**Kick-off: programmable humanoid toy robot**

Our toy buyers want a remote-controlled humanoid that a child from three years can make walk, dance and talk, and that an older child can program from a phone. We plan 100,000 a year for the middle of the toy market. Cost matters in every piece, but the toy must survive a child.

**Size.** 40 cm tall. Standing with its arms down, it fits a shelf space 280 mm wide and 160 mm deep. No more than 1.25 kg.

**Movement**
- Each arm rises at least 100° forwards and 75° sideways, and bends 75° at the elbow. The body turns 15° each way at the waist.
- Arm joints move at 40°/s or more with a 20 g prop in the hand, and hold their pose with the power off.
- It walks with visible steps, glides a metre of smooth floor in eight seconds, and stands by itself.

**Handling.** A child who forces an arm through its travel must not break the drive. It should survive a fall of 0.5 m. Use is indoors and dry.

**Control.** It obeys our infrared handset, a phone over Bluetooth, speech and a touch on the head. It speaks, and shows its mood in a lit face.

**Power.** Two hours of mixed play per charge, from a 5 V micro-USB lead (plug shell 6.9 × 1.8 mm). The cell must not come out without a tool.

**Standards.** EN 71 and IEC 62115.

**Our shop.** We mould plastics and assemble by hand with electric screwdrivers. Our toolroom builds moulds that open in one straight line, so no slides.

**Design reasoning**

**How does a 40 cm toy walk?**

The walk decides the layout, so I start there. A true biped must put its weight over one foot. With the feet 102 mm apart and the full 1.25 kg, holding the body up from one ankle takes 1.25 × 9.81 × 0.051 = 0.63 N m. It would also take several more motors and balance control. That doesn't suit a mid-priced toy.

I put two wheels in each sole and drive the rear one. The leg joints have no motors. When one foot rolls and the other stands, the legs swing in a visible step. When both roll, the robot glides. At 13° of hip swing each way, a step is 4 × 61 × sin 13° = 55 mm.

Free legs would fold, so two links tame them. A rocker in the pelvis takes a peg on each thigh and sends one thigh back as the other goes forward. Without it both thighs could swing the same way and the trunk would sink. A link from pelvis to shin, 10 mm behind the hip and knee axes, makes a parallelogram with the thigh. The shin therefore keeps one lean, 8° on the ankle's front stop, and the soles stay level.

Children will also bend the knees by hand. The link therefore holds its pin through a polyurethane bush in a sprung seat, which lets go at an estimated 75 N along the link, or about 6 N from a hand at the sole. Both rocker and link are acetal, which slides dry.

The legs hang on a 4 mm steel rod pressed in a carrier. With all 1.1 kg on one foot, the load acts 26.5 mm outside the carrier: 10.8 × 26.5 / 6.28 = 46 MPa. That is easy for bolt steel, but an ABS stub of that size would be near yield before any fall.

**One gearbox, seven times**

Three joints in each arm and one in the waist need drives. The worst load is a straight arm held level. I allow 100 g with its centre 75 mm out, plus 20 g at 159 mm: 0.074 + 0.031 = 0.105 N m.

A small flat motor gives 0.0024 N m per ampere, so the ratio must be large. Spur gears alone would need three stages in place of the worm, in a case that is already 21 mm thick. I use a single-start brass worm on 22 teeth, two spur stages of 10 to 38 and a last one of 9 to 23, which makes 812 to 1. At an estimated efficiency of 0.33 and 0.2 A, the joint gets 0.0024 × 0.16 × 812 × 0.33 = 0.103 N m. At the driver's limit of 0.27 A it gets 0.146 N m. The level arm therefore runs at about the rated current, and only while it moves: the worm's lead angle is under 6°, so I expect it to hold without power.

A worm that holds is also what a child breaks. The first spur gear is therefore a slip clutch, with 45° face teeth under a coil spring. A forced arm makes it ratchet at 0.2 N m at the joint. The motor brings the clutch up to 0.146 / (9.7 × 0.88) = 0.017 N m, too near the estimated 0.0185 at which it slips, so the spring must be stiffened before release. The forced arm puts 0.2 / 0.0069 = 29 N on the last teeth, so those two gears are glass-filled nylon and PBT, and the faster ones are acetal and plain nylon. The last teeth see about 29 / (3.4 × 0.6 × 0.3) = 47 MPa, under half their strength. The angle sensor sits on the output, beyond the clutch, so a slip loses no position.

One case size serves all seven joints, although the elbow needs less. That saves a second set of gear moulds. The case sets the limbs: it reaches 34.5 mm from its output axis, and lift axis and elbow are 66 mm apart, so two cases end to end in the upper arm would collide. The lift box goes in the upper arm, the elbow box in the forearm, and the swing and waist boxes in the trunk.

**The feet**

Each foot has a 130-size motor and four spur stages, 58.5 to 1. At 0.3 A the wheel turns with 0.038 N m and the 28 mm tyre rolls at 0.15 m/s. There is no clutch here. The train runs backwards when pushed, and the tyre skids before the teeth yield: all the weight on one wheel, at a grip of 1, gives 10.8 × 14 / 7.2 = 21 N, or about 31 MPa, half of what acetal bears. The silver foot core is the gear case, and a white shoe closes its toe, heel and floor.

**Shells without slides**

At this volume I injection mould all plastic pieces but the foam pad and the circuit boards. The shells are ABS, which is tough, takes paint and holds a tapping screw. Polystyrene would cost less but crack sooner in a fall. Shell walls are 1.4 to 1.8 mm, and most ribs behind them 1 or 1.2 mm.

To keep slides out, I split each body on a plane through its joints. Arms and legs part into inner and outer halves; head, trunk, shoulders and pelvis part into front and rear. A hollow flanged neck is then two half-cylinders, trapped when the next shells close. The price is screws: 87 of them, all 2.2 mm, in three lengths.

**Face, voice and power**

The face shows 26 blue dots through a polycarbonate light guide, a black mask and a smoked window, and the infrared receiver looks out above them. The speaker sits behind slots in the back of the head, and a copper foil under the crown senses touch.

With every motor at its limit and 0.45 A for the electronics, the robot draws 3.25 A. From 600 mAh that is 5.4 times capacity an hour, so I buy a high-rate lithium-polymer cell with a 6 A protection circuit. It lies in a tub in the back under a foam pad, and the main board is screwed down over it. The backpack, with charger, switch and socket, snaps on last, and two screws hold it to the back.

**Getting the leads through**

All leads run inside, through the shoulder necks, the waist post and the leg pivots. Each passage is an open notch or a bore that passes the plug; the thigh's peg has a 5.6 mm bore for a 4.3 × 3.2 mm plug. The plugs come out through a window in the back and go into the main board from outside, so service starts by unscrewing and unsnapping the backpack.

Assembly runs from the gearboxes and feet to the legs, built outwards on the hip rod, then the pelvis, the chest with arms and head, the back, the cell, the main board and the backpack.

**Check against the brief**

- Height: met, 400 mm with the shins leaning as it stands.
- Shelf space: met, about 252 mm wide with the arms at their lowest, and at most 144 mm deep from toes to backpack, with the legs straight.
- Mass: to be weighed. I estimate 1.1 kg.
- Arm and waist travel: met, with 120° forwards, 85° sideways, 85° at the elbow and 20° each way at the waist.
- Arm speed with 20 g: to be tested. It is 78°/s at 0.2 A and 3.7 V, and about 50°/s if the cell sags to 2.9 V and the driver's sense resistor takes its share. But friction in the shoulder's journals has still to be worked out, and it must fit between 0.105 and 0.146 N m.
- Holding the pose without power: to be tested with greased, worn worms.
- A metre in eight seconds: met, about seven even at the motors' rated load.
- Visible steps: to be tested. The joints allow 55 mm, always on wheels, but only its motor keeps the standing foot from rolling.
- Standing by itself: to be tested. The wheels touch from 31 mm ahead of the hip axis to 25 mm behind it, but the front stops hold only weight ahead of the ankles, 17 mm behind it. The centre of mass has to be worked out. It can't balance on one foot.
- Forced arms: the clutch protects the teeth within the travel. Beyond a stop the shells take the load. To be tested.
- Fall of 0.5 m: open. If one foot stops it within 10 mm, that averages 500 / 10 = 50 g, and at 46 MPa per g the hip rod bends. The pelvis must catch the thighs first, and then it is to be tested.
- EN 71 and IEC 62115: to be tested.
- Handset, phone, speech, touch, voice and lit face: to be tested with the software. The key board carries a microphone behind its hole in the chest, and the main board's controller must be one with Bluetooth, which isn't in the model yet.
- Two hours of play: to be tested. The mean draw must stay within 600 / 2 = 300 mA. Dancing without a pause lasts an estimated 45 minutes.
- Micro-USB: met, with an opening of 8.2 × 3.4 mm.
- Cell behind a tool: met, four screws hold the board over it, and two hold the backpack. With snaps alone, a child who pulls the backpack off would get at the cell's plug and leads. The two screws stand on a diagonal: whichever free corner is pulled, the other one bears on the back.
- Straight-opening moulds: met, each moulded piece has one pull.
- Dry indoor use: met, without seals.
- Cost: not costed. The 87 screws are the part of the labour I like least.

Two more points stay open. At peak draw the lamps dim with the cell, so they need a boosted supply or fewer motors at once. The seven joint plugs are alike, and so are those of the speaker and feet, so a mix-up shows only in the final test. Each needs its own colour or key.

design.py (build123d, millimetres) builds the pieces and their assembly, and ends with product, the parts list, where each made piece names the folder of its shop programs. Its other words: bodies: what moves as one, the first standing still; joins: how the copies of a body hold; joints: a tree, each at 0 in the pose drawn; stops: copies that meet at the end of a range; loops: pins that close a linkage; couples: gears, screws, belts and cables; springs: their two ends; cables: drawn only; order: each copy with the way it comes from, and how far; show: about six seconds of the product at work; yearly: how many are made in a year; spec: the ratings, loads, sizes and flows of such a product; drives: what moves each axis; tools: tool points with their payload; balances: it walks, flies, swims or balances. Part 1 of 4:

FILE: design.py
"""A 40 cm programmable humanoid toy: nine motors, wheeled feet, moulded ABS shells."""

import math
from bisect import bisect
from collections import namedtuple
from functools import cache
from itertools import accumulate

from build123d import *


# ---------------------------------------------------------------- moulding practice
WALL = 1.8
RIB, THIN_RIB = 1.2, 1  # the thin one stands behind faces that show
DRAFT = 0.02
PIN_DRAFT, LEAST_DRAFT = 0.011, 0.009
LEAD_IN = 0.6
FLANK = 0.06
END_DRAFT = 0.025
PLAY = 0.2
FAR = 66
SUNK = 2
SECTIONS = 20

# ---------------------------------------------------------------- tapping screws, 2.2
WELL_D = 4.8
TUBE_D = 7.4
WELL_FLOOR = 3
BOSS_D = 4.4
SPIGOT = 1.2
PILOT_D = 1.75
PILOT_DEPTH, LONGEST_PILOT, PILOT_MOUTH = 9.5, 18, 1.85
REACH = 8  # in deep shells a well reaches so far past the parting, to a boss that is short enough to be cored
CLEAR_D = 2.5

# ---------------------------------------------------------------- skeleton, standing; the robot faces -y and its left is +x
HIP_Z = 188
THIGH_X, SHIN_X = 44, 51
KNEE = (6, -61)
SHIN_LENGTH = 76
ANKLE_HEIGHT = 51
WAIST_Z = 227
SHOULDER = (80, 302)
SHOULDER_TILT = 8
UPPER_ARM_LENGTH = 66
WRIST = (0, -55)

STRIDE = 24
TRUNK_RISE = 8.9
POSE = {1: dict(swing=12, lift=48, elbow=46, hip=-STRIDE, knee=13, ankle=-7), -1: dict(swing=22, lift=42, elbow=52, hip=STRIDE, knee=8, ankle=-2)}
RANGES = dict(waist=(-20, 20), swing=(-30, 120), lift=(5, 85), elbow=(0, 85), thumb=(-15, 15), hip=(-25, 25), knee=(-8, 25), ankle=(-8, 20))
# It walks with level soles, its shins leaning on the ankles' front stops, and swings each leg so far forward and back
LEAN, STEP = -RANGES["ankle"][0], 13

# ---------------------------------------------------------------- joint gearbox; z = 0 is the lid's face, x runs to the motor
Mesh = namedtuple("Mesh", "module pinion wheel shift")
FAST, SLOW = Mesh(0.4, 10, 38, 0.3), Mesh(0.6, 9, 23, 0.25)  # the first two spur stages, and the last
FOOT_FAST, FOOT_SLOW = Mesh(0.5, 10, 28, 0.2), Mesh(0.6, 9, 24, 0.25)
WORM_MODULE, WORM_WHEEL_TEETH = 0.4, 22
BACKLASH, WORM_BACKLASH = 0.05, 0.05
GEAR_PIN_D, GEAR_BORE = 1.5, 1.6
WHEEL_W, PINION_W, WORM_WHEEL_W, LAST_WHEEL_W, LAST_PINION_W, OUTPUT_W = 2.2, 2.8, 3, 2, 3.6, 3.4
LAY_ANGLE = -13
CASE_NOSE, CASE_TAIL, CASE_HALF, CASE_T, CASE_WALL = 9.4, 34.5, 11.6, 21.2, 1.2
CASE_SCREWS = [(20.8, -6.3), (29.2, -6.3)]
WORM_D, WORM_LENGTH, WORM_X = 4, 7, 6
MOTOR_X, MOTOR_Z, MOTOR_LENGTH, MOTOR_BOSS_D = 15.5, -15, 15, 4
WORM_WHEEL_Z, FIRST_GEAR_Z, SECOND_GEAR_Z, OUTPUT_Z, SENSOR_Z = -16.5, -11.9, -9.4, -7.2, -3.6
OUTPUT_D, OUTPUT_FLAT, STUB_D, STUB_FLATS = 7, 3.1, 6.4, 4.8
CLUTCH = dict(web=1.4, flange_d=8.8, sleeve_d=4, sleeve=5.4, hub_d=5.8, hub=1.5, teeth=6, tooth=(2.6, 4.2, 0.75), lift=0.5)  # a tooth: from and to its radii, half as wide
CLUTCH_SPRING, RETAINER_D, RETAINER_T = dict(wire=0.5, outer=7.2, active_coils=2, free_length=6.6, fitted_length=3.8), 9, 0.5
RETAINER_BITE = 0.09  # by so much its teeth cut into the acetal sleeve; they are drawn as a ring
SENSOR_SIZE, SENSOR_T = 12, 2.3
DOG_Z, DOG_T, DOG_D, LUG_W, SOCKET_D, NECK_D = 1.4, 3, 10.6, 3, 16.2, 20

# ---------------------------------------------------------------- features
# Every moulding is its outside less its room. Both are drawn in (u, v, h): u and v lie in the parting plane, h is the pull.
# Pegs stand past the parting, and bores are sunk from the outside into them.
Form = namedtuple("Form", "way outside room pegs bores", defaults=(None, (), ()))


class Way(namedtuple("Way", "u v h origin", defaults=((0, 0, 0),))):
    def __call__(self, u, v, h):
        return Vector(self.origin) + Vector(self.u) * u + Vector(self.v) * v + Vector(self.h) * h

    def along_u(self):
        return Way(self.v, self.u, self.h, self.origin)

    def raised(self, h):
        return Way(self.u, self.v, self.h, tuple(self(0, 0, h)))


def sideways(side):
    return Way((0, 1, 0), (0, 0, 1), (side, 0, 0))


def frontways(side):
    return Way((1, 0, 0), (0, 0, 1), (0, side, 0))


UP = Way((1, 0, 0), (0, 1, 0), (0, 0, 1))
DOWN = Way((1, 0, 0), (0, 1, 0), (0, 0, -1))


def join(*solids):
    add(list(solids), clean=False)


def cut(*solids):
    add(list(solids), clean=False, mode=Mode.SUBTRACT)


def polar(radius, angle, centre=(0, 0)):
    return centre[0] + radius * math.cos(math.radians(angle)), centre[1] + radius * math.sin(math.radians(angle))


def rect(u0, u1, v0, v1, r=0):
    return [(u0, v0, r), (u1, v0, r), (u1, v1, r), (u0, v1, r)]


def both(points):
    """The points and their mirror images about u = 0, as one outline."""
    return [*points, *((-p[0], *p[1:]) for p in reversed(points) if p[0])]


def bar(a, b, width, r=0):
    side = (Vector(*b) - Vector(*a)).normalized().cross(Vector(0, 0, width / 2))
    return [(p[0] + k * side.X, p[1] + k * side.Y, r) for p, k in ((a, 1), (b, 1), (b, -1), (a, -1))]


def outline(way, corners, h, grow=0):
    """A closed wire at height h through corners (u, v, radius), offset outward by grow."""
    spots = [Vector(*c[:2]) for c in corners]
    hand = math.copysign(1, sum(a.cross(b).Z for a, b in zip(spots, spots[1:] + spots[:1])))
    bends = []
    for k, spot in enumerate(spots):
        a, b = (spot - spots[k - 1]).normalized(), (spots[(k + 1) % len(spots)] - spot).normalized()
        spot = spot + (a + b).cross(Vector(0, 0, hand)) * (grow / (1 + a.dot(b)))
        r = corners[k][2] if len(corners[k]) > 2 else 0
        if r:
            r, half = max(r + grow * math.copysign(1, a.cross(b).Z * hand), 0.15), math.acos(a.dot(b)) / 2
            bend = [spot - a * r * math.tan(half), spot + (b - a).normalized() * r * (1 / math.cos(half) - 1), spot + b * r * math.tan(half)]
        bends.append([way(p.X, p.Y, h) for p in (bend if r else [spot])])
    edges = []
    for bend, following in zip(bends, bends[1:] + bends[:1]):
        edges += [Edge.make_three_point_arc(*bend)] if len(bend) > 1 else []
        edges.append(Edge.make_line(bend[-1], following[0]))
    return Wire(edges)


def stack(way, corners, *levels):
    """An outline carried through levels (h, grow)."""
    return Solid.make_loft([outline(way, corners, h, grow) for h, grow in levels], ruled=True)


def pad(way, corners, h0, h1, grow=0, true_at=None, draft=DRAFT):
    """A drafted extrusion that narrows along the pull; it has the outline's size at true_at."""
    true_at = h0 if true_at is None else true_at
    return stack(way, corners, *((h, grow - draft * (h - true_at)) for h in (h0, h1)))


def pocket(way, corners, h0, h1=FAR, grow=0):
    """A drafted extrusion that widens along the pull: a recess in the outside, or a rib that stands in the room."""
    return pad(way, corners, h0, h1, grow, draft=-DRAFT)


def rib(way, a, b, h0=0.2, h1=FAR):
    return pad(way, bar(a, b, RIB), h0, h1, draft=-PIN_DRAFT)


def thin_rib(way, a, b, h0=0.2, width=THIN_RIB):
    return pad(way, bar(a, b, width), h0, FAR, draft=-LEAST_DRAFT)


def tie(way, at, toward, width=5):
    """A web from a screw's tube or boss to the wall beside it."""
    return pad(way, bar(at, polar(9, toward, at), width), 0.3, FAR, draft=-PIN_DRAFT)


def turned(way, at, *profile):
    """A solid of revolution about the pull through (radius, h); a third number bows the line to that point by so much."""
    spots = ([(0, profile[0][1])] if profile[0][0] else []) + list(profile) + ([(0, profile[-1][1])] if profile[-1][0] else [])
    place = lambda p: way(at[0] + p.X * 0.6, at[1] + p.X * 0.8, p.Y)
    edges = []
    for start, end in zip(spots[-1:] + spots, spots):
        a, b = Vector(*start[:2]), Vector(*end[:2])
        if len(end) > 2:
            edges.append(Edge.make_three_point_arc(place(a), place((a + b) / 2 + (b - a).normalized().cross(Vector(0, 0, end[2]))), place(b)))
        else:
            edges.append(Edge.make_line(place(a), place(b)))
    return Solid.revolve(Face(Wire(edges)), 360, Axis(way(*at, 0), way.h))


def taper(d):
    return PIN_DRAFT if d < 12 else END_DRAFT


def pin(way, at, d, h0, h1):
    """A round pad, d across at its tip h1."""
    return turned(way, at, (d / 2 + taper(d) * (h1 - h0), h0), (d / 2, h1))


def boss(way, at, d, h0, h1=FAR):
    """A round pocket or boss, d across at h0."""
    return turned(way, at, (d / 2, h0), (d / 2 + taper(d) * (h1 - h0), h1))


def rod(way, at, d, h0, h1):
    return turned(way, at, (d / 2, h0), (d / 2, h1))


def lead_in(way, at, d, h, inward=1):
    """The chamfer at the mouth of a bore that begins at h, and runs along the pull (inward = 1) or against it."""
    return turned(way, at, (d / 2 + LEAD_IN + 0.3, h - 0.3 * inward), (d / 2 - 0.2, h + (LEAD_IN + 0.2) * inward))


def sector(way, at, radii, middle, half, h0, h1=FAR, lean=PIN_DRAFT):
    """Part of a ring, half degrees to either side of middle, that widens along the pull by lean."""
    ring = turned(way, at, (radii[1], h0), (radii[1] + lean * (h1 - h0), h1)) - turned(way, at, (radii[0] + lean, h0 - 1), (radii[0] - lean * (h1 + 1 - h0), h1 + 1))
    return ring & pad(way, [at, *(polar(3 * radii[1], middle + k * half, at) for k in (-1, 0, 1))], h0 - 0.5, h1 + 0.5, true_at=h0, draft=-lean)


def stop_slot(way, lug, limits, h0, h1):
    """The slot about the origin in which a lug (radii, middle, half) runs through a joint's range."""
    (r0, r1), middle, half = lug
    return sector(way, (0, 0), (r0 - 0.35, r1 + 0.35), middle - sum(limits) / 2, half + (limits[1] - limits[0]) / 2 + 0.3, h0, h1, -PIN_DRAFT)


def journal(way, a, b, d, lean=DRAFT, sunk=SUNK):
    """The upper half of a cylinder from a to b in the parting plane; its end faces lean in by the draft."""
    along = (Vector(*b) - Vector(*a)).normalized()
    across, ends = along.cross(Vector(0, 0, 1)), []
    for end, inward in ((Vector(*a), lean), (Vector(*b), -lean)):
        spots = [(d / 2 + sunk * 0.1, -sunk), (d / 2, 0), (0, d / 2), (-d / 2, 0), (-d / 2 - sunk * 0.1, -sunk)]
        p = [way(*tuple(end + across * s + along * (inward * h))[:2], h) for s, h in spots]
        ends.append(Wire([Edge.make_line(p[0], p[1]), Edge.make_three_point_arc(*p[1:4]), Edge.make_line(p[3], p[4]), Edge.make_line(p[4], p[0])]))
    return Solid.make_loft(ends, ruled=True)


def fair(rows, count=160):
    """Many rows on curves that pass through the given ones and never overshoot them."""
    steps = [math.dist(a[:4], b[:4]) for a, b in zip(rows, rows[1:])]
    rates = [[(q - p) / s for p, q in zip(a, b)] for a, b, s in zip(rows, rows[1:], steps)]
    slopes = [rates[0], *([2 * p * q / (p + q) if p * q > 0 else 0 for p, q in zip(a, b)] for a, b in zip(rates, rates[1:])), rates[-1]]
    starts, out = [0, *accumulate(steps)], []
    for i in range(count):
        run = starts[-1] * i / (count - 1)
        k = min(bisect(starts, run), len(steps)) - 1
        t, s = (run - starts[k]) / steps[k], steps[k]
        out.append([(1 + 2 * t) * (1 - t) ** 2 * a + t * (1 - t) ** 2 * s * p + t * t * (3 - 2 * t) * b + t * t * (t - 1) * s * q for a, b, p, q in zip(rows[k], rows[k + 1], slopes[k], slopes[k + 1])])
    return out


def row_at(rows, keys, key):
    k = min(max(bisect(keys, key), 1), len(keys) - 1)
    t = min(max((key - keys[k - 1]) / (keys[k] - keys[k - 1]), 0), 1)
    return [a + (b - a) * t for a, b in zip(rows[k - 1], rows[k])]


def inset_rows(rows, inset, open_ends):
    """The rows of the surface that lies inset inside these (outside, if negative)."""
    keys, pick = [r[0] for r in rows], min if inset > 0 else max
    first, last = (keys[k] + way * (-1 if is_open else inset) for k, way, is_open in ((0, 1, open_ends[0]), (-1, -1, open_ends[1])))
    out = []
    for key in keys:
        v = first + (last - first) * (key - keys[0]) / (keys[-1] - keys[0])
        near = [(row_at(rows, keys, v + abs(inset) * math.sin(t)), inset * math.cos(t)) for t in (k * math.pi / 24 for k in range(-12, 13))]
        u0, u1, h = (way * pick(way * r[i] - d for r, d in near) for i, way in ((1, -1), (2, 1), (3, 1)))
        own = row_at(rows, keys, v)
        shrink = [(u1 - u0) / (own[2] - own[1]), h / own[3]] * 2
        out.append([v, u0, u1, h, *(c * min(s, 1 - 0.35 * inset / max(c, 2)) for c, s in zip(own[4:], shrink))])
    return out


Skin = namedtuple("Skin", "rows soft crown", defaults=(0.66, 0.02))


@cache
def body(way, skin, inset=0, open_ends=(False, False), sunk=SUNK):
    """Half a sculpted body, lofted along v. A row is (v, u0, u1, height, then the width and height of the bevel at u0 and at u1),
    or (v, half width, height, bevel width, bevel height). soft blends the bevels; crown lifts the middle."""
    rows = fair(sorted(r if len(r) == 8 else (r[0], -r[1], r[1], r[2], *r[3:], *r[3:]) for r in skin.rows))
    middle, length = (rows[0][0] + rows[-1][0]) / 2, (rows[-1][0] - rows[0][0]) / 2
    rows = inset_rows(rows, inset, open_ends) if inset else rows
    run = [0, *accumulate(math.hypot(b[0] - a[0], max(abs(q - p) for p, q in zip(a[1:4], b[1:4]))) for a, b in zip(rows, rows[1:]))]
    sections = []
    for k in range(SECTIONS):
        v, u0, u1, h, a0, b0, a1, b1 = row_at(rows, run, run[-1] * k / (SECTIONS - 1))
        drop = skin.crown * (u1 - u0 - a0 - a1)
        corners = [Vector(*c) for c in ((u0 - FLANK * sunk, -sunk), (u0 + FLANK * (h - b0), h - b0), (u0 + a0, h - drop), (u1 - a1, h - drop), (u1 - FLANK * (h - b1), h - b1), (u1 + FLANK * sunk, -sunk))]
        poles = [corners[0]]
        for i in range(1, 5):
            before, after = (corners[i] + (corners[j] - corners[i]) * skin.soft / 2 for j in (i - 1, i + 1))
            poles += [before + Vector(0, drop * skin.soft * (i == 3)), corners[i], after + Vector(0, drop * skin.soft * (i == 2))]
            poles += [Vector((u0 + a0 + u1 - a1) / 2, h)] * (i == 2)
        spots = [way(p.X, v - END_DRAFT * p.Y * (v - middle) / length, p.Y) for p in [*poles, corners[-1]]]
        knots = [0] * 3 + list(range(len(spots) - 2)) + [len(spots) - 3] * 3
        sections.append(Wire([Edge.make_bspline(spots, knots, 3), Edge.make_line(spots[-1], spots[0])]))
    return Solid.make_loft(sections)


def hollow(way, skin, wall=WALL, open_ends=(False, False)):
    return body(way, skin, wall, open_ends, SUNK - 1)


def below(way, h=0):
    return pad(way, rect(-500, 500, -500, 500), h - 100, h, draft=0)


def moulded(form):
    with BuildPart() as piece:
        add(form.outside)
        if form.room:
            cut(form.room)
        if form.pegs:
            join(*form.pegs)
        if form.bores:
            cut(*form.bores)
    return piece.part


def mirrored(piece):
    with BuildPart() as other:
        add(piece.mirror(Plane.YZ), clean=False)
    return other.part


# A screw through a well in one half draws up a boss of the other; the boss's tip sits in the well's mouth and locates the halves.
def wells(way, spots):
    return [boss(way, at, WELL_D, WELL_FLOOR) for at in spots]


def well_tubes(way, spots):
    return [boss(way, at, TUBE_D, 0.1) for at in spots]


def well_holes(way, spots):
    return [turned(way, at, (BOSS_D / 2 + 0.4, -0.5), (BOSS_D / 2 + 0.1, 0.4), (BOSS_D / 2 + 0.1, SPIGOT), (CLEAR_D / 2, SPIGOT), (CLEAR_D / 2, WELL_FLOOR + 0.5)) for at in spots]


def bosses(way, spots, h=-SPIGOT):
    return [boss(way, at, BOSS_D, h) for at in spots]


def pilots(way, spots, h=-SPIGOT, depth=PILOT_DEPTH):
    return [pin(way, at, PILOT_D - 0.1, h - 0.3, h + depth) for at in spots]


def cored_pilots(way, spots, floors, h=-SPIGOT):
    """Pilots that run on to their floors, close under the wall, so that no boss is solid."""
    return [turned(way, at, (PILOT_MOUTH / 2, h - 0.3), (PILOT_MOUTH / 2 - LEAST_DRAFT * (floor - h), floor)) for at, floor in zip(spots, floors)]


def spigots(way, spots):
    return tuple(boss(way, at, BOSS_D, -SPIGOT, 0) - turned(way, at, (PILOT_D / 2 + 0.4, -SPIGOT - 0.1), (PILOT_D / 2 + 0.12, 0.1)) for at in spots)


def screw_room(way, spots, has_wells, floors=None, reach=0):
    """Adds the tubes or bosses of a half's screws to the room that is being built."""
    if has_wells:
        cut(*well_tubes(way, spots))
        if not reach:
            join(*well_holes(way, spots))
    else:
        cut(*bosses(way, spots, reach - SPIGOT))
        join(*(cored_pilots(way, spots, floors, reach - SPIGOT) if floors else pilots(way, spots, reach - SPIGOT)))


def long_wells(way, spots, reach=REACH, d=TUBE_D):
    """The pegs and bores of wells that reach past the parting."""
    sunk, tip = way.raised(-reach), d / 2 - DRAFT * reach
    tubes = (turned(way, at, (tip - 0.25, 0.1 - reach), (tip, 0.4 - reach), (d / 2 - 0.01, 0.3)) - hole for at, hole in zip(spots, well_holes(sunk, spots)))
    return tuple(tubes), tuple(wells(sunk, spots))


def neck_outside(way, end, toward, length, groove, flange=1.6):
    """Half a hollow pivot that runs from end toward its link, with a flange at groove."""
    spot = lambda s: polar(s, toward, end)
    return [journal(way, spot(0.3), spot(length), NECK_D), journal(way, spot(groove - flange), spot(groove), NECK_D + 4)]


def neck_room(way, end, toward, length):
    """The pivot's bore, with the notches for the drive dog's lugs."""
    spot = lambda s: polar(s, toward, end)
    notch = bar(spot(DOG_Z - 0.05), spot(DOG_Z + DOG_T + 0.05), NECK_D + 2)
    return [journal(way, spot(-1), spot(length), SOCKET_D, sunk=1), pad(way, notch, -0.8, LUG_W / 2 + 0.05, draft=0)]


def lead_notch(way, end, toward, depth):
    """A notch that is open at the pivot's end: leads are laid into it with their plugs on, and the gearbox then closes it."""
    return pad(way, bar(polar(-2, toward, end), polar(depth, toward, end), 4, 1.5), 3, NECK_D / 2 + 3, true_at=NECK_D / 2)


def dog_socket(way, at, tip):
    """The steel that hollows a round socket whose mouth is at h = tip, and notches it for the drive dog's lugs."""
    seat = tip + DOG_Z + DOG_T - 0.3
    return [pin(way, at, SOCKET_D, tip - 0.5, seat + 0.2), pad(way, bar(polar(11.2, 0, at), polar(11.2, 180, at), LUG_W - 0.1), tip - 0.4, seat, draft=0)]


def cradle(way, spot, top, across, stop=None, stations=(15, 29), start=0.2, width=THIN_RIB):
    """Ribs that hold a gearbox. spot(x, s) maps its length and the size across to (u, v); top is its height in this half."""
    room = pad(way, [spot(x, s) for x, s in ((-CASE_NOSE, across[0]), (CASE_TAIL, across[0]), (CASE_TAIL, across[1]), (-CASE_NOSE, across[1]))], -1, top + 0.1, 0.05, top, PIN_DRAFT)
    lines = [(spot(x, across[0] - across[2]), spot(x, across[1] + across[3])) for x in stations]
    lines += [(spot(stations[-1], s), spot(CASE_TAIL + 2.5, s)) for s in stop or ()]
    return [thin_rib(way, *line, start, width) - room for line in lines]


def centres(mesh):
    return mesh.module * (mesh.pinion + mesh.wheel) / 2


# ---------------------------------------------------------------- head
FRONT, REAR = frontways(-1), frontways(1)
HEAD = Skin(((323, 19, 17, 7, 6), (324.5, 26, 24, 9, 8), (328, 32, 30, 10, 9), (336, 36.5, 34, 11, 10), (350, 38, 35.5, 11, 10), (366, 38, 35.5, 11, 10),
             (380, 36.5, 34.5, 11, 10), (388, 33, 31.5, 11, 10), (392, 28, 27, 10, 9), (393.5, 23, 22, 8, 7)))
WINDOW = both([(0, 332.5, 150), (28.5, 334, 14), (30, 360, 150), (28.5, 386, 14), (0, 387.5, 150)])
CHIN_SLOT = rect(-6, 6, 328.6, 330.2, 0.5)
HEAD_SCREWS, HEAD_FLOORS = [(-26.5, 332), (26.5, 332), (-27.6, 385.1), (27.6, 385.1)], (25.5, 25.5, 24.2, 24.2)
SPEAKER_Z, SPEAKER_D, SPEAKER_Y, SPEAKER_RIM = 361, 36, 31, 2.5
SPEAKER_SCREWS = [(-20.5, SPEAKER_Z), (20.5, SPEAKER_Z)]
SPEAKER_SLOTS = [(SPEAKER_Z - 11.25 + 4.5 * k, half) for k, half in enumerate((6, 10, 14, 14, 10, 6))]
NECK = dict(d=26, ring=33, ring_z=321.3, flange_d=32, ear=19, ear_half=7)
# The neck bears in the top of the torso, and again 15 lower in a rib of back and collar, which its two flanges straddle; ears keep it from turning
NECK_RIB, NECK_FLANGE = (303, 304.7), 2.2
NECK_FLANGES = ((NECK_RIB[0] - PLAY - NECK_FLANGE, NECK_RIB[0] - PLAY), (NECK_RIB[1] + PLAY, NECK_RIB[1] + PLAY + WALL))
EAR_Z, EAR_X = 357, 33.3
EAR = [(-11.5, -17, 6), (6.5, -17, 4), (9, -9.5, 2), (14.5, -6.5, 4), (14.5, 17, 7), (-11.5, 17, 7)]
EAR_RIM = 4.2
EAR_PLATE, EAR_SOCKET = 2.2, 4.1
EAR_TAB = dict(y=(-6, 4), reach=19, t=1.3, jaw_z=18.2, jaw_x=31.3)
CROWN, CROWN_Z, CROWN_SLOT = rect(-20, 20, -20, 20, 12), 388.8, rect(-5, 5, -18.2, -16.6, 0.5)
FACE_Z, MASK_Y, FACE_BOARD_Y, BEZEL, DOT_D = 360, 27.4, 22, 1.3, 1.8
FACE_SCREWS = [(-15, FACE_Z + 17), (15, FACE_Z - 17)]
FACE_PLATE = rect(-25, 25, -22, 22, 11)
DOT_PITCH = 3.3
DOT_HOLE_D = 2  # ISO 273 coarse round the light guide's 1.6 pins
EYE_DOTS = [(side, i, j) for side in (-1, 1) for i in range(4) for j in range(3) if i or j]
FACE_DOTS = [(side * (9.6 + DOT_PITCH * i), 3 + DOT_PITCH * j) for side, i, j in EYE_DOTS] + [polar(11, 240 + 20 * k, (0, -4)) for k in range(4)]
IR_EYE = (0, 16)


def ear_opening(way, side):
    return pad(sideways(side), [(y, EAR_Z + z, r) for y, z, r in EAR], EAR_X - 2, EAR_X + 8, 0.15, draft=0) - below(way, -1)


def ear_jaws(way):
    """Four ribs, each slotted for a tab of an ear ring."""
    for side, z in ((side, EAR_Z + k * EAR_TAB["jaw_z"]) for side in (-1, 1) for k in (-1, 1)):
        slot = bar((side * EAR_X, z), (side * (EAR_X + EAR_TAB["t"]), z), 4)
        yield rib(way, (side * EAR_TAB["jaw_x"], z), (side * 38, z)) - pad(way, slot, -1, 6.2, 0.05, 6.2, PIN_DRAFT)


@cache
def head_form(side):
    way, rear = frontways(side), side > 0
    with BuildPart() as outside:
        join(body(way, HEAD))
        join(journal(way, (0, NECK["ring_z"]), (0, 326), NECK["ring"], sunk=1.5))
        join(journal(way, (0, NECK_FLANGES[0][0] + 0.6), (0, 325), NECK["d"], sunk=1.2))
        join(*(journal(way, (0, low), (0, high), NECK["flange_d"], PIN_DRAFT, 1.4) for low, high in NECK_FLANGES))
        join(pad(way, rect(-NECK["ear"], NECK["ear"], *NECK_FLANGES[0]), -1, NECK["ear_half"], -0.05))
        cut(below(way))
        if rear:
            cut(*(pocket(way, rect(-half, half, z - 0.9, z + 0.9, 0.8), 32, 40) for z, half in SPEAKER_SLOTS))
        else:
            cut(pocket(way, CHIN_SLOT, 20, 40) - body(way, HEAD, 0.7))
    with BuildPart() as room:
        join(hollow(way, HEAD))
        join(journal(way, (0, NECK_FLANGES[0][0] - 2), (0, 328), NECK["d"] - 2 * WALL, sunk=0.8))
        if rear:
            cut(*(tie(way, at, 270 + math.copysign(35 if at[1] < EAR_Z else 135, at[0])) for at in HEAD_SCREWS))
        screw_room(way, HEAD_SCREWS, rear, HEAD_FLOORS, REACH)
        cut(*ear_jaws(way))
        if rear:
            cut(boss(way, (0, SPEAKER_Z), SPEAKER_D + 2.8, SPEAKER_Y - SPEAKER_RIM + 0.1) - turned(way, (0, SPEAKER_Z), (SPEAKER_D / 2 + 0.3, 25), (SPEAKER_D / 2 + 0.1, SPEAKER_Y), (SPEAKER_D / 2 - 1, SPEAKER_Y), (SPEAKER_D / 2 - 1.6, 45)))
            cut(*bosses(way, SPEAKER_SCREWS, SPEAKER_Y - SPEAKER_RIM))
            cut(*(rib(way, (x, CROWN_Z - 4.5), (x, CROWN_Z - 0.1)) for x in (-19.2, 19.2)))
            join(*pilots(way, SPEAKER_SCREWS, SPEAKER_Y - SPEAKER_RIM, 5))
        else:
            join(pad(way, WINDOW, 20, 40, 0.1, 34))
        join(ear_opening(way, 1), ear_opening(way, -1), pad(UP, CROWN, CROWN_Z - 0.1, 397, 0.15, draft=0) - below(way, -1))
    return Form(way, outside.part, room.part, *(long_wells(way, HEAD_SCREWS) if rear else ()))


def make_head_front():
    return moulded(head_form(-1))


def make_head_rear():
    return moulded(head_form(1))


@cache
def face_window_form():
    with BuildPart() as outside:
        join(body(FRONT, HEAD) & pad(FRONT, WINDOW, MASK_Y + RIB, 40, -BEZEL - 0.15, 30))
    with BuildPart() as room:
        join(hollow(FRONT, HEAD, 1.6) & pad(FRONT, WINDOW, MASK_Y, 40, -BEZEL - 1.6, 30))
    return Form(FRONT, outside.part, room.part)


def make_face_window():
    return moulded(face_window_form())


@cache
def face_mask_form():
    """A black tray that lines the face's opening; the window sits in its rim, and the light guide's pins stand in its holes."""
    back, on_face = MASK_Y - RIB, lambda at: (at[0], FACE_Z + at[1])
    with BuildPart() as outside:
        join(body(FRONT, HEAD, 0.1) & pad(FRONT, WINDOW, back, 40, -0.1, 34))
        join(body(FRONT, HEAD, WALL + 0.15) & pad(FRONT, WINDOW, back, 39, 0.9))
        cut(pocket(FRONT, WINDOW, MASK_Y + RIB, 41, -BEZEL - 0.05))
    with BuildPart() as room:
        join(pad(FRONT, WINDOW, back - 1, MASK_Y, -BEZEL - 0.3))
        cut(*bosses(FRONT, FACE_SCREWS, FACE_BOARD_Y))
        join(*(rod(FRONT, on_face(at), d, back, 30) for at, d in [(IR_EYE, 3), *((at, DOT_HOLE_D) for at in FACE_DOTS)]), *pilots(FRONT, FACE_SCREWS, FACE_BOARD_Y, 5.6))
    return Form(FRONT, outside.part, room.part, tuple(boss(FRONT, at, BOSS_D, FACE_BOARD_Y, back) - pin(FRONT, at, PILOT_D - 0.05, FACE_BOARD_Y - 1, back + 1) for at in FACE_SCREWS))


def make_face_mask():
    return moulded(face_mask_form())


@cache
def light_guide_form():
    with BuildPart() as guide:
        join(pad(UP, both([(8.5, -17.5, 2), (8.5, 0, 2), (22, 0, 2), (22, 12.4, 2)]), 0, RIB))
        join(*(turned(UP, at, (DOT_D / 2, FACE_BOARD_Y + 1.1 + RIB - MASK_Y), (DOT_D / 2 + 0.05, 0), (DOT_D / 2 - 0.07, RIB), (DOT_D / 2 - 0.1, 2 * RIB), (0.5, 2 * RIB + 0.4)) for at in FACE_DOTS))
    return Form(UP, guide.part)


def make_light_guide():
    return moulded(light_guide_form())


@cache
def crown_form():
    with BuildPart() as outside:
        join(stack(UP, CROWN, (0, 0.1), (5.5, 0), (8.2, -2), (10.2, -4.8), (11.4, -8), (11.8, -11)))
        join(pad(UP, rect(-22.2, 22.2, -6, 6, 2), 0, 2.6))
        cut(pocket(UP, CROWN_SLOT, 7.8, 12))
    with BuildPart() as room:
        join(stack(UP, CROWN, (-1, -1.5), (5, -1.6), (7.1, -3.2), (8.8, -5.5), (9.9, -8.4), (10.2, -11.1)))
        cut(pocket(UP, CROWN_SLOT, 6.6, 12, 1))
    return Form(UP, outside.part, room.part)


def make_crown():
    return moulded(crown_form())


@cache
def ear_ring_form():
    """The lamp sits in a socket of the ring's clear back plate. A polished 45 degree cone opposite it turns the light into the plate, which leads it out to the rim."""
    way = sideways(1)
    with BuildPart() as outside:
        join(stack(way, EAR, (0, 0.08), (6.6, -0.05), (7.6, -0.6), (8, -1.5)))
        join(pad(way, rect(*EAR_TAB["y"], -EAR_TAB["reach"], EAR_TAB["reach"], 2), 0, EAR_TAB["t"]))
        cut(stack(way, EAR, (EAR_PLATE, 0.2 - EAR_RIM), (7, 0.35 - EAR_RIM), (8.2, 1.3 - EAR_RIM)), turned(way, (0, 0), (0.2, EAR_PLATE - 1.3), (1.6, EAR_PLATE + 0.1)))
    return Form(way, outside.part, None, (boss(way, (0, 0), 5.4, -EAR_SOCKET, 0) - pin(way, (0, 0), 3.05, -EAR_SOCKET - 1, 0.1),))


def make_left_ear_ring():
    return moulded(ear_ring_form())


def make_right_ear_ring():
    return mirrored(make_left_ear_ring())


@cache
def ear_centre_form():
    """A white cap in the ring's recess; it hides the lamp and throws its light back into the plate."""
    way = sideways(1)
    with BuildPart() as outside:
        join(stack(way, EAR, (0, 0.15 - EAR_RIM), (3, 0.1 - EAR_RIM), (3.8, -EAR_RIM - 1)))
    with BuildPart() as room:
        join(pad(way, EAR, -1, 2.4, -EAR_RIM - 1.3))
    return Form(way, outside.part, room.part)


def make_left_ear_centre():
    return moulded(ear_centre_form())


def make_right_ear_centre():
    return mirrored(make_left_ear_centre())


# ---------------------------------------------------------------- torso
CHEST = Skin(((227, 39.5, 33, 20, 15), (237, 42, 34.5, 21, 16), (250, 48.5, 37, 26, 19), (263, 55.5, 39, 31, 21), (277, 59.5, 40, 33, 21), (292, 58.5, 39, 30, 19),
              (305, 56.5, 36, 25, 15), (314, 55, 30, 19, 11), (318.5, 52.5, 23, 15, 8), (320, 46, 16, 12, 5)))
BACK = Skin(((227, 39.5, 30.5, 14, 11), (237, 42, 31, 14, 11), (250, 48.5, 31, 15, 12), (263, 55.5, 31, 17, 13), (277, 59.5, 31, 18, 13), (292, 58.5, 31, 17, 12),
             (305, 56.5, 30.5, 15, 11), (314, 55, 27.5, 14, 9), (318.5, 52.5, 22, 13, 7), (320, 46, 16, 12, 5)), crown=0.006)
TORSO_WALL, PLATE_RISE = 1.6, 1.1
BUTTON_AT, BUTTON_D, KEY_AT, KEY_D, MIC_AT = (0, 279), 25, (31, 296), 13, (17, 296)
BREAST_PLATE = both([(0, 284), (17, 281, 4), (33, 277, 20), (52, 259, 6), (75, 252), (75, 330)])
BELLY_PLATE = both([(0, 222), (12, 228, 10), (21, 256, 20), (31, 273), (31, 290)])
SIDE_RIBS = {-1: [(38, 277, 1), (50, 265, 8), (72, 261), (72, 264.5), (52, 268, 6), (40.5, 279, 1)], 1: [(46.5, 265.7, 1), (72, 261), (72, 264.5), (47, 269, 1)]}
CHEST_HEM = both([(0, 226.5, 34), (27, 236.5, 30), (60, 238), (60, 200)])
BACK_HEM = rect(-60, 60, 200, 237.4)
COLLAR_NOTCH = both([(0, 304.5, 70), (26, 310, 12), (34, 326)])
COLLAR = both([(0, NECK_RIB[0] - 1), (19, NECK_RIB[0] - 1, 2), (28, 308.6, 8), (36.4, 326)])  # with its lap behind the chest
TORSO_SCREWS, TORSO_FLOORS = [(-40, 313.5), (40, 313.5), (-41, 251), (41, 251)], (25.2, 25.2, 20.6, 20.6)
ARMPIT_SCREWS, ARMPIT_FLOOR = [(-54.2, 270.5), (54.2, 270.5)], 17.5
SHOULDER_BASE, SHOULDER_SEAT_D, SWING_BOX = 20, 43, 34
# The swing and the waist have stops just outside their ranges, so that a hand can't wind up the leads.
SWING_LUG_R, SWING_LUG_X, SWING_BLOCK_HALF = 17.5, (-25, -22.6), 57
WAIST_LUG_X, WAIST_LUG_HALF, WAIST_STOP = (17.5, 22.5), 3, RANGES["waist"][1] + 1
WAIST_BOX_Z = 238
# The band is the waist's bearing. Each half is screwed by one broad ear on to two ribbed bosses of its shell, and its floor is thickened and ribbed round the pelvis' post
BAND_TOP, BAND_EAR_TOP, BAND_EAR_X = 242.5, 246.6, 19.5
BAND = Skin(((WAIST_Z + 0.2, 37, 26.5, 15, 12), (232, 37.5, 27, 15, 12), (BAND_TOP, 38, 27.5, 15, 12), (BAND_EAR_TOP, 38.1, 27.6, 15, 12)))
BAND_SCREWS, BAND_BOSS_D, BAND_SEAT, BAND_SHOULDER = [(-13.6, 241.5), (13.6, 241.5)], 5, 23.2, 27.6
WAIST_BEARING, WAIST_FLANGE = 3, 2
KEY_BOARD_Y, KEY_BOARD_SCREWS, KEY_BOARD_FLOORS = 22.5, [(-13, 293), (13, 268), (21.5, 290)], (37.5, 39, 37.3)
KEY_BOARD = [(-17, 264, 2), (17, 264, 2), (17, 286, 2), (36.5, 286, 2), (36.5, 301, 2), (-17, 301, 2)]
SWITCH_HEIGHT, KEY_TRAVEL, KEY_PLAY, BUTTON_FLANGE, KEY_FLANGE = 5, 0.3, 0.3, 35, 29.6
# The cell lies in a tub of the back, under a foam pad that the main board presses on it; its lead leaves by a bay
CELL_SIZE, CELL_Z, CELL_Y, CELL_LEAD_X, PAD_SIZE = (40, 30, 6), 278, 25.8, 11, (36, 26, 3)
CELL_TUB = [(x, CELL_Z + z, 1) for x, z in ((-20.4, -15.4), (20.4, -15.4), (20.4, 15.4), (CELL_LEAD_X + 4, 15.4), (CELL_LEAD_X + 4, 19), (CELL_LEAD_X - 4, 19), (CELL_LEAD_X - 4, 15.4), (-20.4, 15.4))]
CELL_PAD = rect(-PAD_SIZE[0] / 2, PAD_SIZE[0] / 2, -PAD_SIZE[1] / 2, PAD_SIZE[1] / 2, 3)
MAIN_BOARD_Y, MAIN_BOARD_Z, MAIN_BOARD_SIZE = 34, 277, (60, 56)
MAIN_BOARD_SCREWS = [(-26, 301), (26, 301), (-22, 253), (22, 253)]
HARNESS_WINDOW = rect(-25, 25, 305.6, 312, 2.5)  # all plugs come out through it as the back goes on
# The backpack goes on last, over the plugged board. Four tongues of its side walls, each from a to b, snap behind ribs in the back's slots
HOOKS, HOOK_Y, HOOK_BARB = [((43.4, 292), (42.8, 299)), ((37.5, 256.5), (39.5, 263.5))], 22, 0.65
# Two screws on a diagonal hold it, so that the cell's plug and leads, too, lie behind a tool
PACK_SCREWS, PACK_SCREW_SEAT = [(-33, 304), (25, 245)], MAIN_BOARD_Y + WALL


def on_shoulder(side, x, z=0):
    """A point of the swing axis' frame, in the torso's parting plane."""
    u, v = polar(z, 90 + SHOULDER_TILT, polar(x, SHOULDER_TILT, SHOULDER))
    return side * u, v


def hook_strips(inside, outside, longer=0):
    """For each of the backpack's hooks, a strip along it that reaches so far inside and outside its wall's face."""
    for side, (a, b) in ((side, hook) for side in (1, -1) for hook in HOOKS):
        along = (Vector(*b) - Vector(*a)).normalized()
        out = along.cross(Vector(0, 0, 1))
        spots = [Vector(*end) + along * (k * longer) + out * s for end, k, s in ((a, -1, inside), (a, -1, outside), (b, 1, outside), (b, 1, inside))]
        yield [(side * p.X, p.Y) for p in spots]


def neck_rib(way, half):
    return pad(way, rect(-half, half, *NECK_RIB), 0.2, FAR, -0.1, draft=-LEAST_DRAFT)


def swing_block(side):
    """Two ribs in the back, which the lug on a shoulder's neck meets."""
    axis = Way((0, 1, 0), (-side * math.sin(math.radians(SHOULDER_TILT)), 0, math.cos(math.radians(SHOULDER_TILT))), (side * math.cos(math.radians(SHOULDER_TILT)), 0, math.sin(math.radians(SHOULDER_TILT))),
               (side * SHOULDER[0], 0, SHOULDER[1]))
    (y0, z0), (y1, z1) = (polar(r, SWING_BLOCK_HALF) for r in (NECK_D / 2 + 2.4, SWING_LUG_R + 1))
    slab = pocket(REAR, [on_shoulder(side, x, z) for x, z, _ in rect(SWING_LUG_X[0], -SHOULDER_BASE - 1.5, -20, 20)], 0.2, 40)
    return [slab & pad(axis, [(y0, k * z0), (y1, k * z1), (38, k * (z1 + 0.5)), (38, k * (z0 - 0.5))], -30, -18, draft=0) for k in (1, -1)]


@cache
def torso_form(side):
    way, rear = frontways(side), side > 0
    skin, ribs = BACK if rear else CHEST, dict(start=6, width=RIB if rear else THIN_RIB)
    with BuildPart() as outside:
        join(body(way, skin))
        join(body(way, skin, -PLATE_RISE, sunk=1.5) & pad(way, BREAST_PLATE, -3, FAR, true_at=30))
        join(body(way, skin, -2.3, sunk=1.2) & Compound([pad(way, [(s * c[0], *c[1:]) for c in SIDE_RIBS[side]], -3, 45, true_at=25, draft=PIN_DRAFT) for s in (1, -1)]))
        join(*(journal(way, on_shoulder(s, -SHOULDER_BASE - 0.3), on_shoulder(s, -SHOULDER_BASE - 7), SHOULDER_SEAT_D, sunk=1) for s in (1, -1)))
        if rear:
            join(*(pin(way, at, BOSS_D + 0.4, 28, MAIN_BOARD_Y) for at in MAIN_BOARD_SCREWS + PACK_SCREWS))
            cut(*wells(way, ARMPIT_SCREWS), *(rod(way, at, PILOT_D, MAIN_BOARD_Y - 6, FAR) for at in MAIN_BOARD_SCREWS + PACK_SCREWS))
            cut(pocket(way, CELL_TUB, CELL_Y))
        else:
            join(body(way, skin, -0.6, sunk=1.7) & pad(way, BELLY_PLATE, 10, FAR, true_at=35))
            join(turned(way, BUTTON_AT, (19, 34), (18, 41), (16, 42.4), (13.6, 42.4), (12.4, 41)))
        cut(below(way))
    with BuildPart() as room:
        join(hollow(way, skin, TORSO_WALL, (True, False)))
        join(*(journal(way, on_shoulder(s, -SHOULDER_BASE - 2.1), on_shoulder(s, -SHOULDER_BASE - 10), SHOULDER_SEAT_D - 5, sunk=0.7) for s in (1, -1)))
        for s in (1, -1):
            cut(*cradle(way, lambda x, t: on_shoulder(s, t - SWING_BOX, -x), CASE_HALF, (-CASE_T, 0, 2.5, 2.5), stations=(14, 27), **ribs))
        cut(*cradle(way, lambda x, t: (x, WAIST_BOX_Z + t), CASE_HALF, (0, CASE_T, WAIST_BOX_Z - BAND_EAR_TOP - 0.8, 2.5), stations=(4, 22), **ribs))
        cut(*(turned(way, at, (BAND_BOSS_D / 2 - 0.45, BAND_SEAT + 0.05), (BAND_BOSS_D / 2 - 0.05, BAND_SEAT + 0.45), (BAND_BOSS_D / 2 + 0.15, 42)) for at in BAND_SCREWS))
        cut(*(thin_rib(way, (x, z - 3.2), (x, z + 9), BAND_SHOULDER) for x, z in BAND_SCREWS))
        join(*cored_pilots(way, BAND_SCREWS, [29.4 if rear else 33.2] * 2, BAND_SEAT))
        cut(*(tie(way, at, 90 - math.copysign(105, at[0]), 5 if rear else 3) for at in ARMPIT_SCREWS))
        screw_room(way, TORSO_SCREWS, rear, TORSO_FLOORS, REACH)
        screw_room(way, ARMPIT_SCREWS, rear, [ARMPIT_FLOOR] * 2)
        if rear:
            cut(*(boss(way, at, BOSS_D + 0.4, MAIN_BOARD_Y - 7.5) for at in MAIN_BOARD_SCREWS + PACK_SCREWS))
            cut(*swing_block(1), *swing_block(-1))
            cut(pocket(way, CELL_TUB, CELL_Y - TORSO_WALL, grow=TORSO_WALL - 0.1))
            cut(neck_rib(way, NECK["ear"] + 1.4), *(rib(way, (s * (NECK["ear"] + 0.8), NECK_FLANGES[0][0]), (s * (NECK["ear"] + 0.8), NECK_RIB[0] + 0.6)) for s in (1, -1)))
            cut(*(pocket(way, strip, HOOK_Y + 0.1) for strip in hook_strips(-0.5, 1.6, -0.3)))
            join(pad(way, HARNESS_WINDOW, 20, 36, true_at=30), *(pad(way, strip, 15, 36, true_at=HOOK_Y, draft=LEAST_DRAFT) for strip in hook_strips(-2.5, 0.15, 0.25)))
        else:
            cut(*bosses(way, KEY_BOARD_SCREWS, KEY_BOARD_Y))
            cut(boss(way, BUTTON_AT, BUTTON_D + 4, BUTTON_FLANGE + KEY_PLAY), boss(way, KEY_AT, KEY_D + 3.4, KEY_FLANGE + KEY_PLAY))
            join(*cored_pilots(way, KEY_BOARD_SCREWS, KEY_BOARD_FLOORS, KEY_BOARD_Y), pin(way, BUTTON_AT, BUTTON_D + 0.3, 30, 44), pin(way, KEY_AT, KEY_D + 0.2, 28, 44), pin(way, KEY_AT, KEY_D + 3.3, 26, KEY_FLANGE + KEY_PLAY), pin(way, MIC_AT, 2, 30, 43))
            join(pad(way, COLLAR_NOTCH, -0.6, 45, true_at=30))
        join(pad(way, BACK_HEM if rear else CHEST_HEM, -0.5, 45, true_at=20))
        join(journal(way, (0, NECK_RIB[0] - 2), (0, 324), NECK["d"] + 0.3, sunk=0.4))
        join(*(journal(way, on_shoulder(s, -SHOULDER_BASE + 2), on_shoulder(s, -SHOULDER_BASE - 4), NECK_D + 2 * PLAY, sunk=0.4) for s in (1, -1)))
    return Form(way, outside.part, room.part, *(long_wells(way, TORSO_SCREWS) if rear else [spigots(way, ARMPIT_SCREWS)]))


def make_chest():
    return moulded(torso_form(-1))


def make_back():
    return moulded(torso_form(1))


@cache
def collar_form():
    with BuildPart() as outside:
        join(hollow(FRONT, CHEST, TORSO_WALL + PLAY, (True, False)) & pad(FRONT, COLLAR, -3, 45, true_at=30))
        cut(below(FRONT, 0.1))
    with BuildPart() as room:
        join(hollow(FRONT, CHEST, 3.3, (True, False)))
        cut(neck_rib(FRONT, NECK["flange_d"] / 2 + 0.5))
        join(journal(FRONT, (0, NECK_RIB[0] - 2), (0, 324), NECK["d"] + 0.3, sunk=0.4))
    return Form(FRONT, outside.part, room.part)


def make_collar():
    return moulded(collar_form())

@cache
def waist_band_form():
    with BuildPart() as outside:
        join(body(REAR, BAND))
        cut(below(REAR))
    with BuildPart() as room:
        join(hollow(REAR, BAND, 1.6, (False, True)))
        cut(*(pocket(REAR, rect(x - 0.6, x + 0.6, 226, WAIST_BOX_Z - 0.5), 0.2, 30) for x in (-27, 27)))
        cut(*(rib(REAR, (x, 226), (x, WAIST_BOX_Z - 0.4)) for x, z in BAND_SCREWS), *(boss(REAR, at, BAND_BOSS_D + 3.6, BAND_SEAT) for at in BAND_SCREWS))
        cut(pad(REAR, rect(BAND_SCREWS[0][0], BAND_SCREWS[1][0], 226, WAIST_Z + 0.2 + WAIST_BEARING), 0.1, FAR, draft=-LEAST_DRAFT))
        join(journal(REAR, (0, 225), (0, 231), NECK_D + 2 * PLAY, sunk=0.5), *(pin(REAR, at, BAND_BOSS_D + 0.1, 20, 30) for at in BAND_SCREWS))
        join(*(pad(REAR, rect(s * BAND_EAR_X, s * 45, BAND_TOP, 252, 1.5), -0.7, 35, true_at=25) for s in (1, -1)))
        stop = lambda x: WAIST_LUG_HALF / math.cos(math.radians(WAIST_STOP)) + x * math.tan(math.radians(WAIST_STOP))
        join(*(pad(UP, [(s * x, y) for x, y in ((14.6, -0.6), (23.4, -0.6), (23.2, stop(23.2)), (14.8, stop(14.8)))], WAIST_Z - 1, WAIST_Z + 3, draft=0) for s in (1, -1)))
        join(*(pad(REAR, rect(s * 33, s * 41, WAIST_BOX_Z + 1, 245), -0.4, 3.5) for s in (1, -1)))
    return Form(REAR, outside.part, room.part)


def make_waist_band():
    return moulded(waist_band_form())


def make_cell_pad():
    with BuildPart() as foam:
        join(pad(UP, CELL_PAD, 0, PAD_SIZE[2], draft=0))
    return foam.part


def push_button_form(d, flange, top, crest):
    """A hollow domed cap with a raised middle; h = 0 is the face of its flange, and its stem reaches down to the switch."""
    r, stem = d / 2 - 0.15, KEY_BOARD_Y + SWITCH_HEIGHT - flange
    with BuildPart() as outside:
        join(turned(UP, (0, 0), (r + 1.4, -1.2), (r + 1.4, 0), (r, 0), (r - 0.12, top - 3.4), (crest + 0.8, top - 1.2, 0.3), (crest + 0.4, top - 1.7), (crest, top - 1.1), (1, top, 0.2)))
    with BuildPart() as room:
        join(pin(UP, (0, 0), d - 3.4, -2, top - 4.6), turned(UP, (0, 0), (r - 1.7, top - 5), (crest, top - 3.1), (1, top - 2)))
        cut(boss(UP, (0, 0), 2.6, stem, top))
    return Form(UP, outside.part, room.part, (boss(UP, (0, 0), 2.6, stem, -1.2),))


@cache
def chest_button_form():
    return push_button_form(BUTTON_D, BUTTON_FLANGE, 10, 7)


def make_chest_button():
    return moulded(chest_button_form())


@cache
def record_button_form():
    return push_button_form(KEY_D, KEY_FLANGE, 10.3, 3)


def make_record_button():
    return moulded(record_button_form())


# ---------------------------------------------------------------- backpack
BACKPACK = Skin(((238.5, 30, 50, 6, 5), (241, 33, 56, 7, 6), (250, 36.5, 59, 8, 7), (283, 45, 59, 9, 8), (296, 44.5, 58, 9, 8), (308, 41, 54, 9, 8), (314, 36, 46, 8, 7), (316, 30, 37, 7, 6)), 0.4, 0.008)
PACK_PANEL = both([(24, 246, 3), (34, 277, 4), (27, 288, 3)])
PACK_HOOD = both([(27, 290.5, 1.5), (23, 303, 4)])
PACK_SEAMS = [rect(s * 28, s * 50, 288.6, 289.8) for s in (1, -1)]
PACK_SEAT = both([(33, 237), (37.5, 250), (46, 283), (45, 300), (41, 312), (35, 317.5)])
PACK_RECESS = both([(14, 257, 2), (17, 279, 2)])
RECESS_Y, POWER_BOARD_Y, POWER_BOARD_Z = 57.5, 50.6, 268
POWER_BOARD_SIZE, POWER_BOARD_SCREWS = (50, 26), [(-21, POWER_BOARD_Z + 4), (21, POWER_BOARD_Z + 4)]
SLIDER_AT, SLIDER_SIZE, SLIDER_TRAVEL, SOCKET_AT, LAMP_AT = (1, 273), (10, 6), 2, (1, 263), (-8, 263)
USB_MOUTH = (8.2, 3.4)  # round the shell of a micro-USB B socket, which takes a 6.9 x 1.8 plug


@cache
def backpack_form():
    with BuildPart() as outside:
        join(body(REAR, BACKPACK))
        join(stack(REAR, PACK_PANEL, (53, 3), (58, 2.4), (62, -1.5)))
        cut(stack(REAR, PACK_HOOD, (54, -0.8), (61, 1)), stack(REAR, PACK_RECESS, (RECESS_Y, -1.2), (63, 1)))
        cut(*(pocket(REAR, seam, 24, 63) - body(REAR, BACKPACK, 0.5, sunk=1) for seam in PACK_SEAMS))
        join(*(pad(REAR, strip, 7, HOOK_Y, true_at=HOOK_Y) for strip in hook_strips(-1, HOOK_BARB, 0.5)))
        cut(below(REAR, 8), *(boss(REAR, at, WELL_D, PACK_SCREW_SEAT) for at in PACK_SCREWS))
    with BuildPart() as seat_room:
        join(body(REAR, BACK, -PLATE_RISE - 0.15, sunk=0.5) & pad(REAR, PACK_SEAT, 6, 40, true_at=30))
        for tip, barb, free in zip(hook_strips(-3, -0.7, -0.1), hook_strips(-3, HOOK_BARB + 0.3, -0.05), hook_strips(-3, 6)):
            cut(Solid.make_loft([outline(REAR, tip, HOOK_Y - 3), outline(REAR, barb, HOOK_Y - 0.3)], ruled=True), pocket(REAR, free, HOOK_Y - 0.35, 42, -0.02))
    with BuildPart() as room:
        join(hollow(REAR, BACKPACK, 1.6))
        join(stack(REAR, PACK_PANEL, (52, 1.2), (57.3, 0.7), (60.4, -2.3)))
        cut(stack(REAR, PACK_HOOD, (52.4, 0.4), (63, 3)), stack(REAR, PACK_RECESS, (RECESS_Y - 1.4, 0), (63, 2.6)))
        join(seat_room.part)
        cut(*bosses(REAR, POWER_BOARD_SCREWS, POWER_BOARD_Y))
        join(*cored_pilots(REAR, POWER_BOARD_SCREWS, [60.3] * 2, POWER_BOARD_Y))
        for (x, z), (w, h) in (((SLIDER_AT[0] - SLIDER_TRAVEL / 2, SLIDER_AT[1]), (SLIDER_SIZE[0] + SLIDER_TRAVEL + 3 * PLAY, SLIDER_SIZE[1] + 2 * PLAY)), (SOCKET_AT, USB_MOUTH)):
            join(pad(REAR, rect(x - w / 2, x + w / 2, z - h / 2, z + h / 2, 0.6), RECESS_Y - 3, RECESS_Y + 0.5, draft=0))
        join(rod(REAR, LAMP_AT, 2, RECESS_Y - 3, RECESS_Y + 0.5))
        cut(*(boss(REAR, at, TUBE_D, MAIN_BOARD_Y) for at in PACK_SCREWS), *(tie(REAR.raised(MAIN_BOARD_Y), at, toward) for at, toward in zip(PACK_SCREWS, (180, 270))))
        join(*(rod(REAR, at, CLEAR_D, MAIN_BOARD_Y - 1, PACK_SCREW_SEAT + 0.5) for at in PACK_SCREWS))
    return Form(REAR, outside.part, room.part)


def make_backpack():
    return moulded(backpack_form())


@cache
def switch_cap_form():
    w, h = (size / 2 for size in SLIDER_SIZE)
    with BuildPart() as outside:
        join(pad(UP, rect(-w - 2.6, w + 2.6, -h - 1, h + 1, 1), 0, 1), stack(UP, rect(-w, w, -h, h, 0.8), (0.5, 0), (3, 0), (4.2, -0.1), (4.6, -0.6)))
    with BuildPart() as room:
        join(pad(UP, rect(-0.73, 0.73, -0.73, 0.73), -1, 2.5, draft=0), *(pad(UP, rect(x - 0.9, x + 0.9, -h + 1.2, h - 1.2), -1, 2.9, draft=0) for x in (-2.9, 2.9)))
    return Form(UP, outside.part, room.part)


def make_switch_cap():
    return moulded(switch_cap_form())


# ---------------------------------------------------------------- pelvis
GIRDLE = Skin(((209, 42, 23.5, 16, 11), (211, 45, 26, 18, 12), (215, 46.5, 28, 20, 14), (221, 43.5, 28, 18, 13), (WAIST_Z, 38, 26.5, 15, 12)), 0.5)
CROTCH = Skin(((166, 22, 8, 3, 2), (169, 23, 15, 4, 3), (176, 23.4, 21.5, 5, 4), (188, 23.4, 24.5, 5, 4), (204, 23.4, 24.5, 5, 4), (214, 23.4, 24.5, 5, 4)), 0.4)
SHIELD = Skin(((184, 12, 22, 3, 3), (191, 15, 26, 3, 3), (203, 17, 28.5, 3, 4), (213, 22, 30, 4, 4), (219, 28, 29.5, 7, 5), (222, 27, 25.5, 7, 4)), 0.3)
CODPIECE = rect(-7.5, 7.5, 160, 180, 3)
PELVIS_SCREWS, PELVIS_FLOORS = [(-36, 218), (36, 218), (-13.5, 174), (13.5, 174)], (17.8, 17.8, 17.3, 17.3)
LINK_OFFSET, HIP_ROD_D, LINK_ROD_D, CARRIER_D, CARRIER_HALF = 10, 4, 3, 8, 24.5
CARRIER_BORES = [(0, HIP_ROD_D - 0.03), (LINK_OFFSET, LINK_ROD_D - 0.03)]  # cored, then reamed to press on the rods
PEG_RADIUS, PEG_D, PEG_BORE, PEG_END = 12, 8.4, 5.6, 10  # the bore passes a foot lead's plug, 4.3 x 3.2
ROCKER_ARM, ROCKER_Z, ROCKER_PIN_D, ROCKER_HUB, ROCKER_HIGH, FORK_PLAY = 15.5, 192.6, 5, 6.4, 10, 0.35


@cache
def pelvis_form(side):
    way, rear = frontways(side), side > 0
    post = ((0, WAIST_BOX_Z), 270)
    with BuildPart() as outside:
        join(body(way, GIRDLE))
        join(body(way, CROTCH, sunk=1.7))
        join(body(way, SHIELD, sunk=1.4))
        join(body(way, CROTCH, -1.3, sunk=1.2) & pad(way, CODPIECE, -3, FAR, true_at=20))
        join(*neck_outside(way, *post, 12, WAIST_BOX_Z - WAIST_Z - WAIST_BEARING - 2 * PLAY, WAIST_FLANGE))
        join(*(pad(way, rect(s * WAIST_LUG_X[0], s * WAIST_LUG_X[1], WAIST_Z - 1, WAIST_Z + 2.6), -1.1, WAIST_LUG_HALF) for s in (1, -1)))
        cut(below(way), *(wells(way, PELVIS_SCREWS) if rear else ()))
    with BuildPart() as room:
        join(hollow(way, GIRDLE))
        join(body(way, CROTCH, WALL, (False, True), 0.8))
        join(body(way, SHIELD, WALL, sunk=0.6))
        screw_room(way, PELVIS_SCREWS, rear, PELVIS_FLOORS)
        cut(pad(way, rect(-4, 4, ROCKER_Z + ROCKER_HUB + 0.35, ROCKER_Z + ROCKER_HUB + 1.55), 0.2, FAR, draft=-LEAST_DRAFT))
        join(journal(way, (0, ROCKER_Z + ROCKER_HUB - 1), (0, ROCKER_Z + ROCKER_HUB + 3), ROCKER_PIN_D + 0.1, sunk=0.5))
        join(*neck_room(way, *post, 15), *([lead_notch(way, *post, 5.2)] if rear else []))
        join(journal(way, (-26, HIP_Z), (26, HIP_Z), CARRIER_D + 0.1, sunk=0.5))
        for s in (1, -1):
            join(pad(way, rect(s * 19, s * 27, HIP_Z + PEG_RADIUS - PEG_D / 2 - 1.8, HIP_Z + PEG_RADIUS + PEG_D / 2 + 0.7), -0.4, PEG_D / 2 + 6))
            if rear:
                join(pad(way, rect(s * 19, s * 27, HIP_Z - 3.3, HIP_Z + 3.3), -0.3, LINK_OFFSET + 3.3, true_at=LINK_OFFSET))
    return Form(way, outside.part, room.part, () if rear else spigots(way, PELVIS_SCREWS))


def make_pelvis_front():
    return moulded(pelvis_form(-1))


def make_pelvis_rear():
    return moulded(pelvis_form(1))


@cache
def hip_carrier_form():
    with BuildPart() as carrier:
        for way in (sideways(1), sideways(-1)):
            join(pin(way, (0, 0), CARRIER_D - 0.1, 0, CARRIER_HALF), pin(way, (LINK_OFFSET, 0), 6.3, 0, CARRIER_HALF))
            join(pad(way, rect(0, LINK_OFFSET, -0.9, 0.9), 0, CARRIER_HALF - 0.5, draft=PIN_DRAFT))
            join(pad(way, rect(-5.5, 5.5, -3, ROCKER_Z - HIP_Z - 0.1, 1), 0, ROCKER_PIN_D / 2 + 0.5))
        join(turned(UP, (0, 0), (ROCKER_PIN_D / 2, 3), (ROCKER_PIN_D / 2, ROCKER_Z - HIP_Z + ROCKER_HUB + 2), (ROCKER_PIN_D / 2 - 0.4, ROCKER_Z - HIP_Z + ROCKER_HUB + 2.4)))
        cut(*(turned(sideways(1), (y, 0), (d / 2 - 0.2, -25), (d / 2 - 0.45, 0), (d / 2 - 0.2, 25)) for y, d in CARRIER_BORES))
    return Form(sideways(1), carrier.part)


def make_hip_carrier():
    with BuildPart() as carrier:
        add(moulded(hip_carrier_form()))
        cut(*(rod(sideways(1), (y, 0), d, -30, 30) for y, d in CARRIER_BORES))
    return carrier.part


def make_hip_rod():
    """A groove at each end takes the DIN 6799 3.2 washer that keeps a leg on. The knurl in its middle is drawn plain"""
    r, groove, (start, stop) = HIP_ROD_D / 2, HIP_GROOVE_D / 2, HIP_GROOVE
    half = [(r, start), (groove, start), (groove, stop), (r, stop), (r, HIP_ROD_HALF - HIP_ROD_POINT), (r - HIP_ROD_POINT, HIP_ROD_HALF)]
    with BuildPart() as shaft:
        join(turned(UP, (0, 0), *((radius, -h) for radius, h in reversed(half)), *half))
    return shaft.part
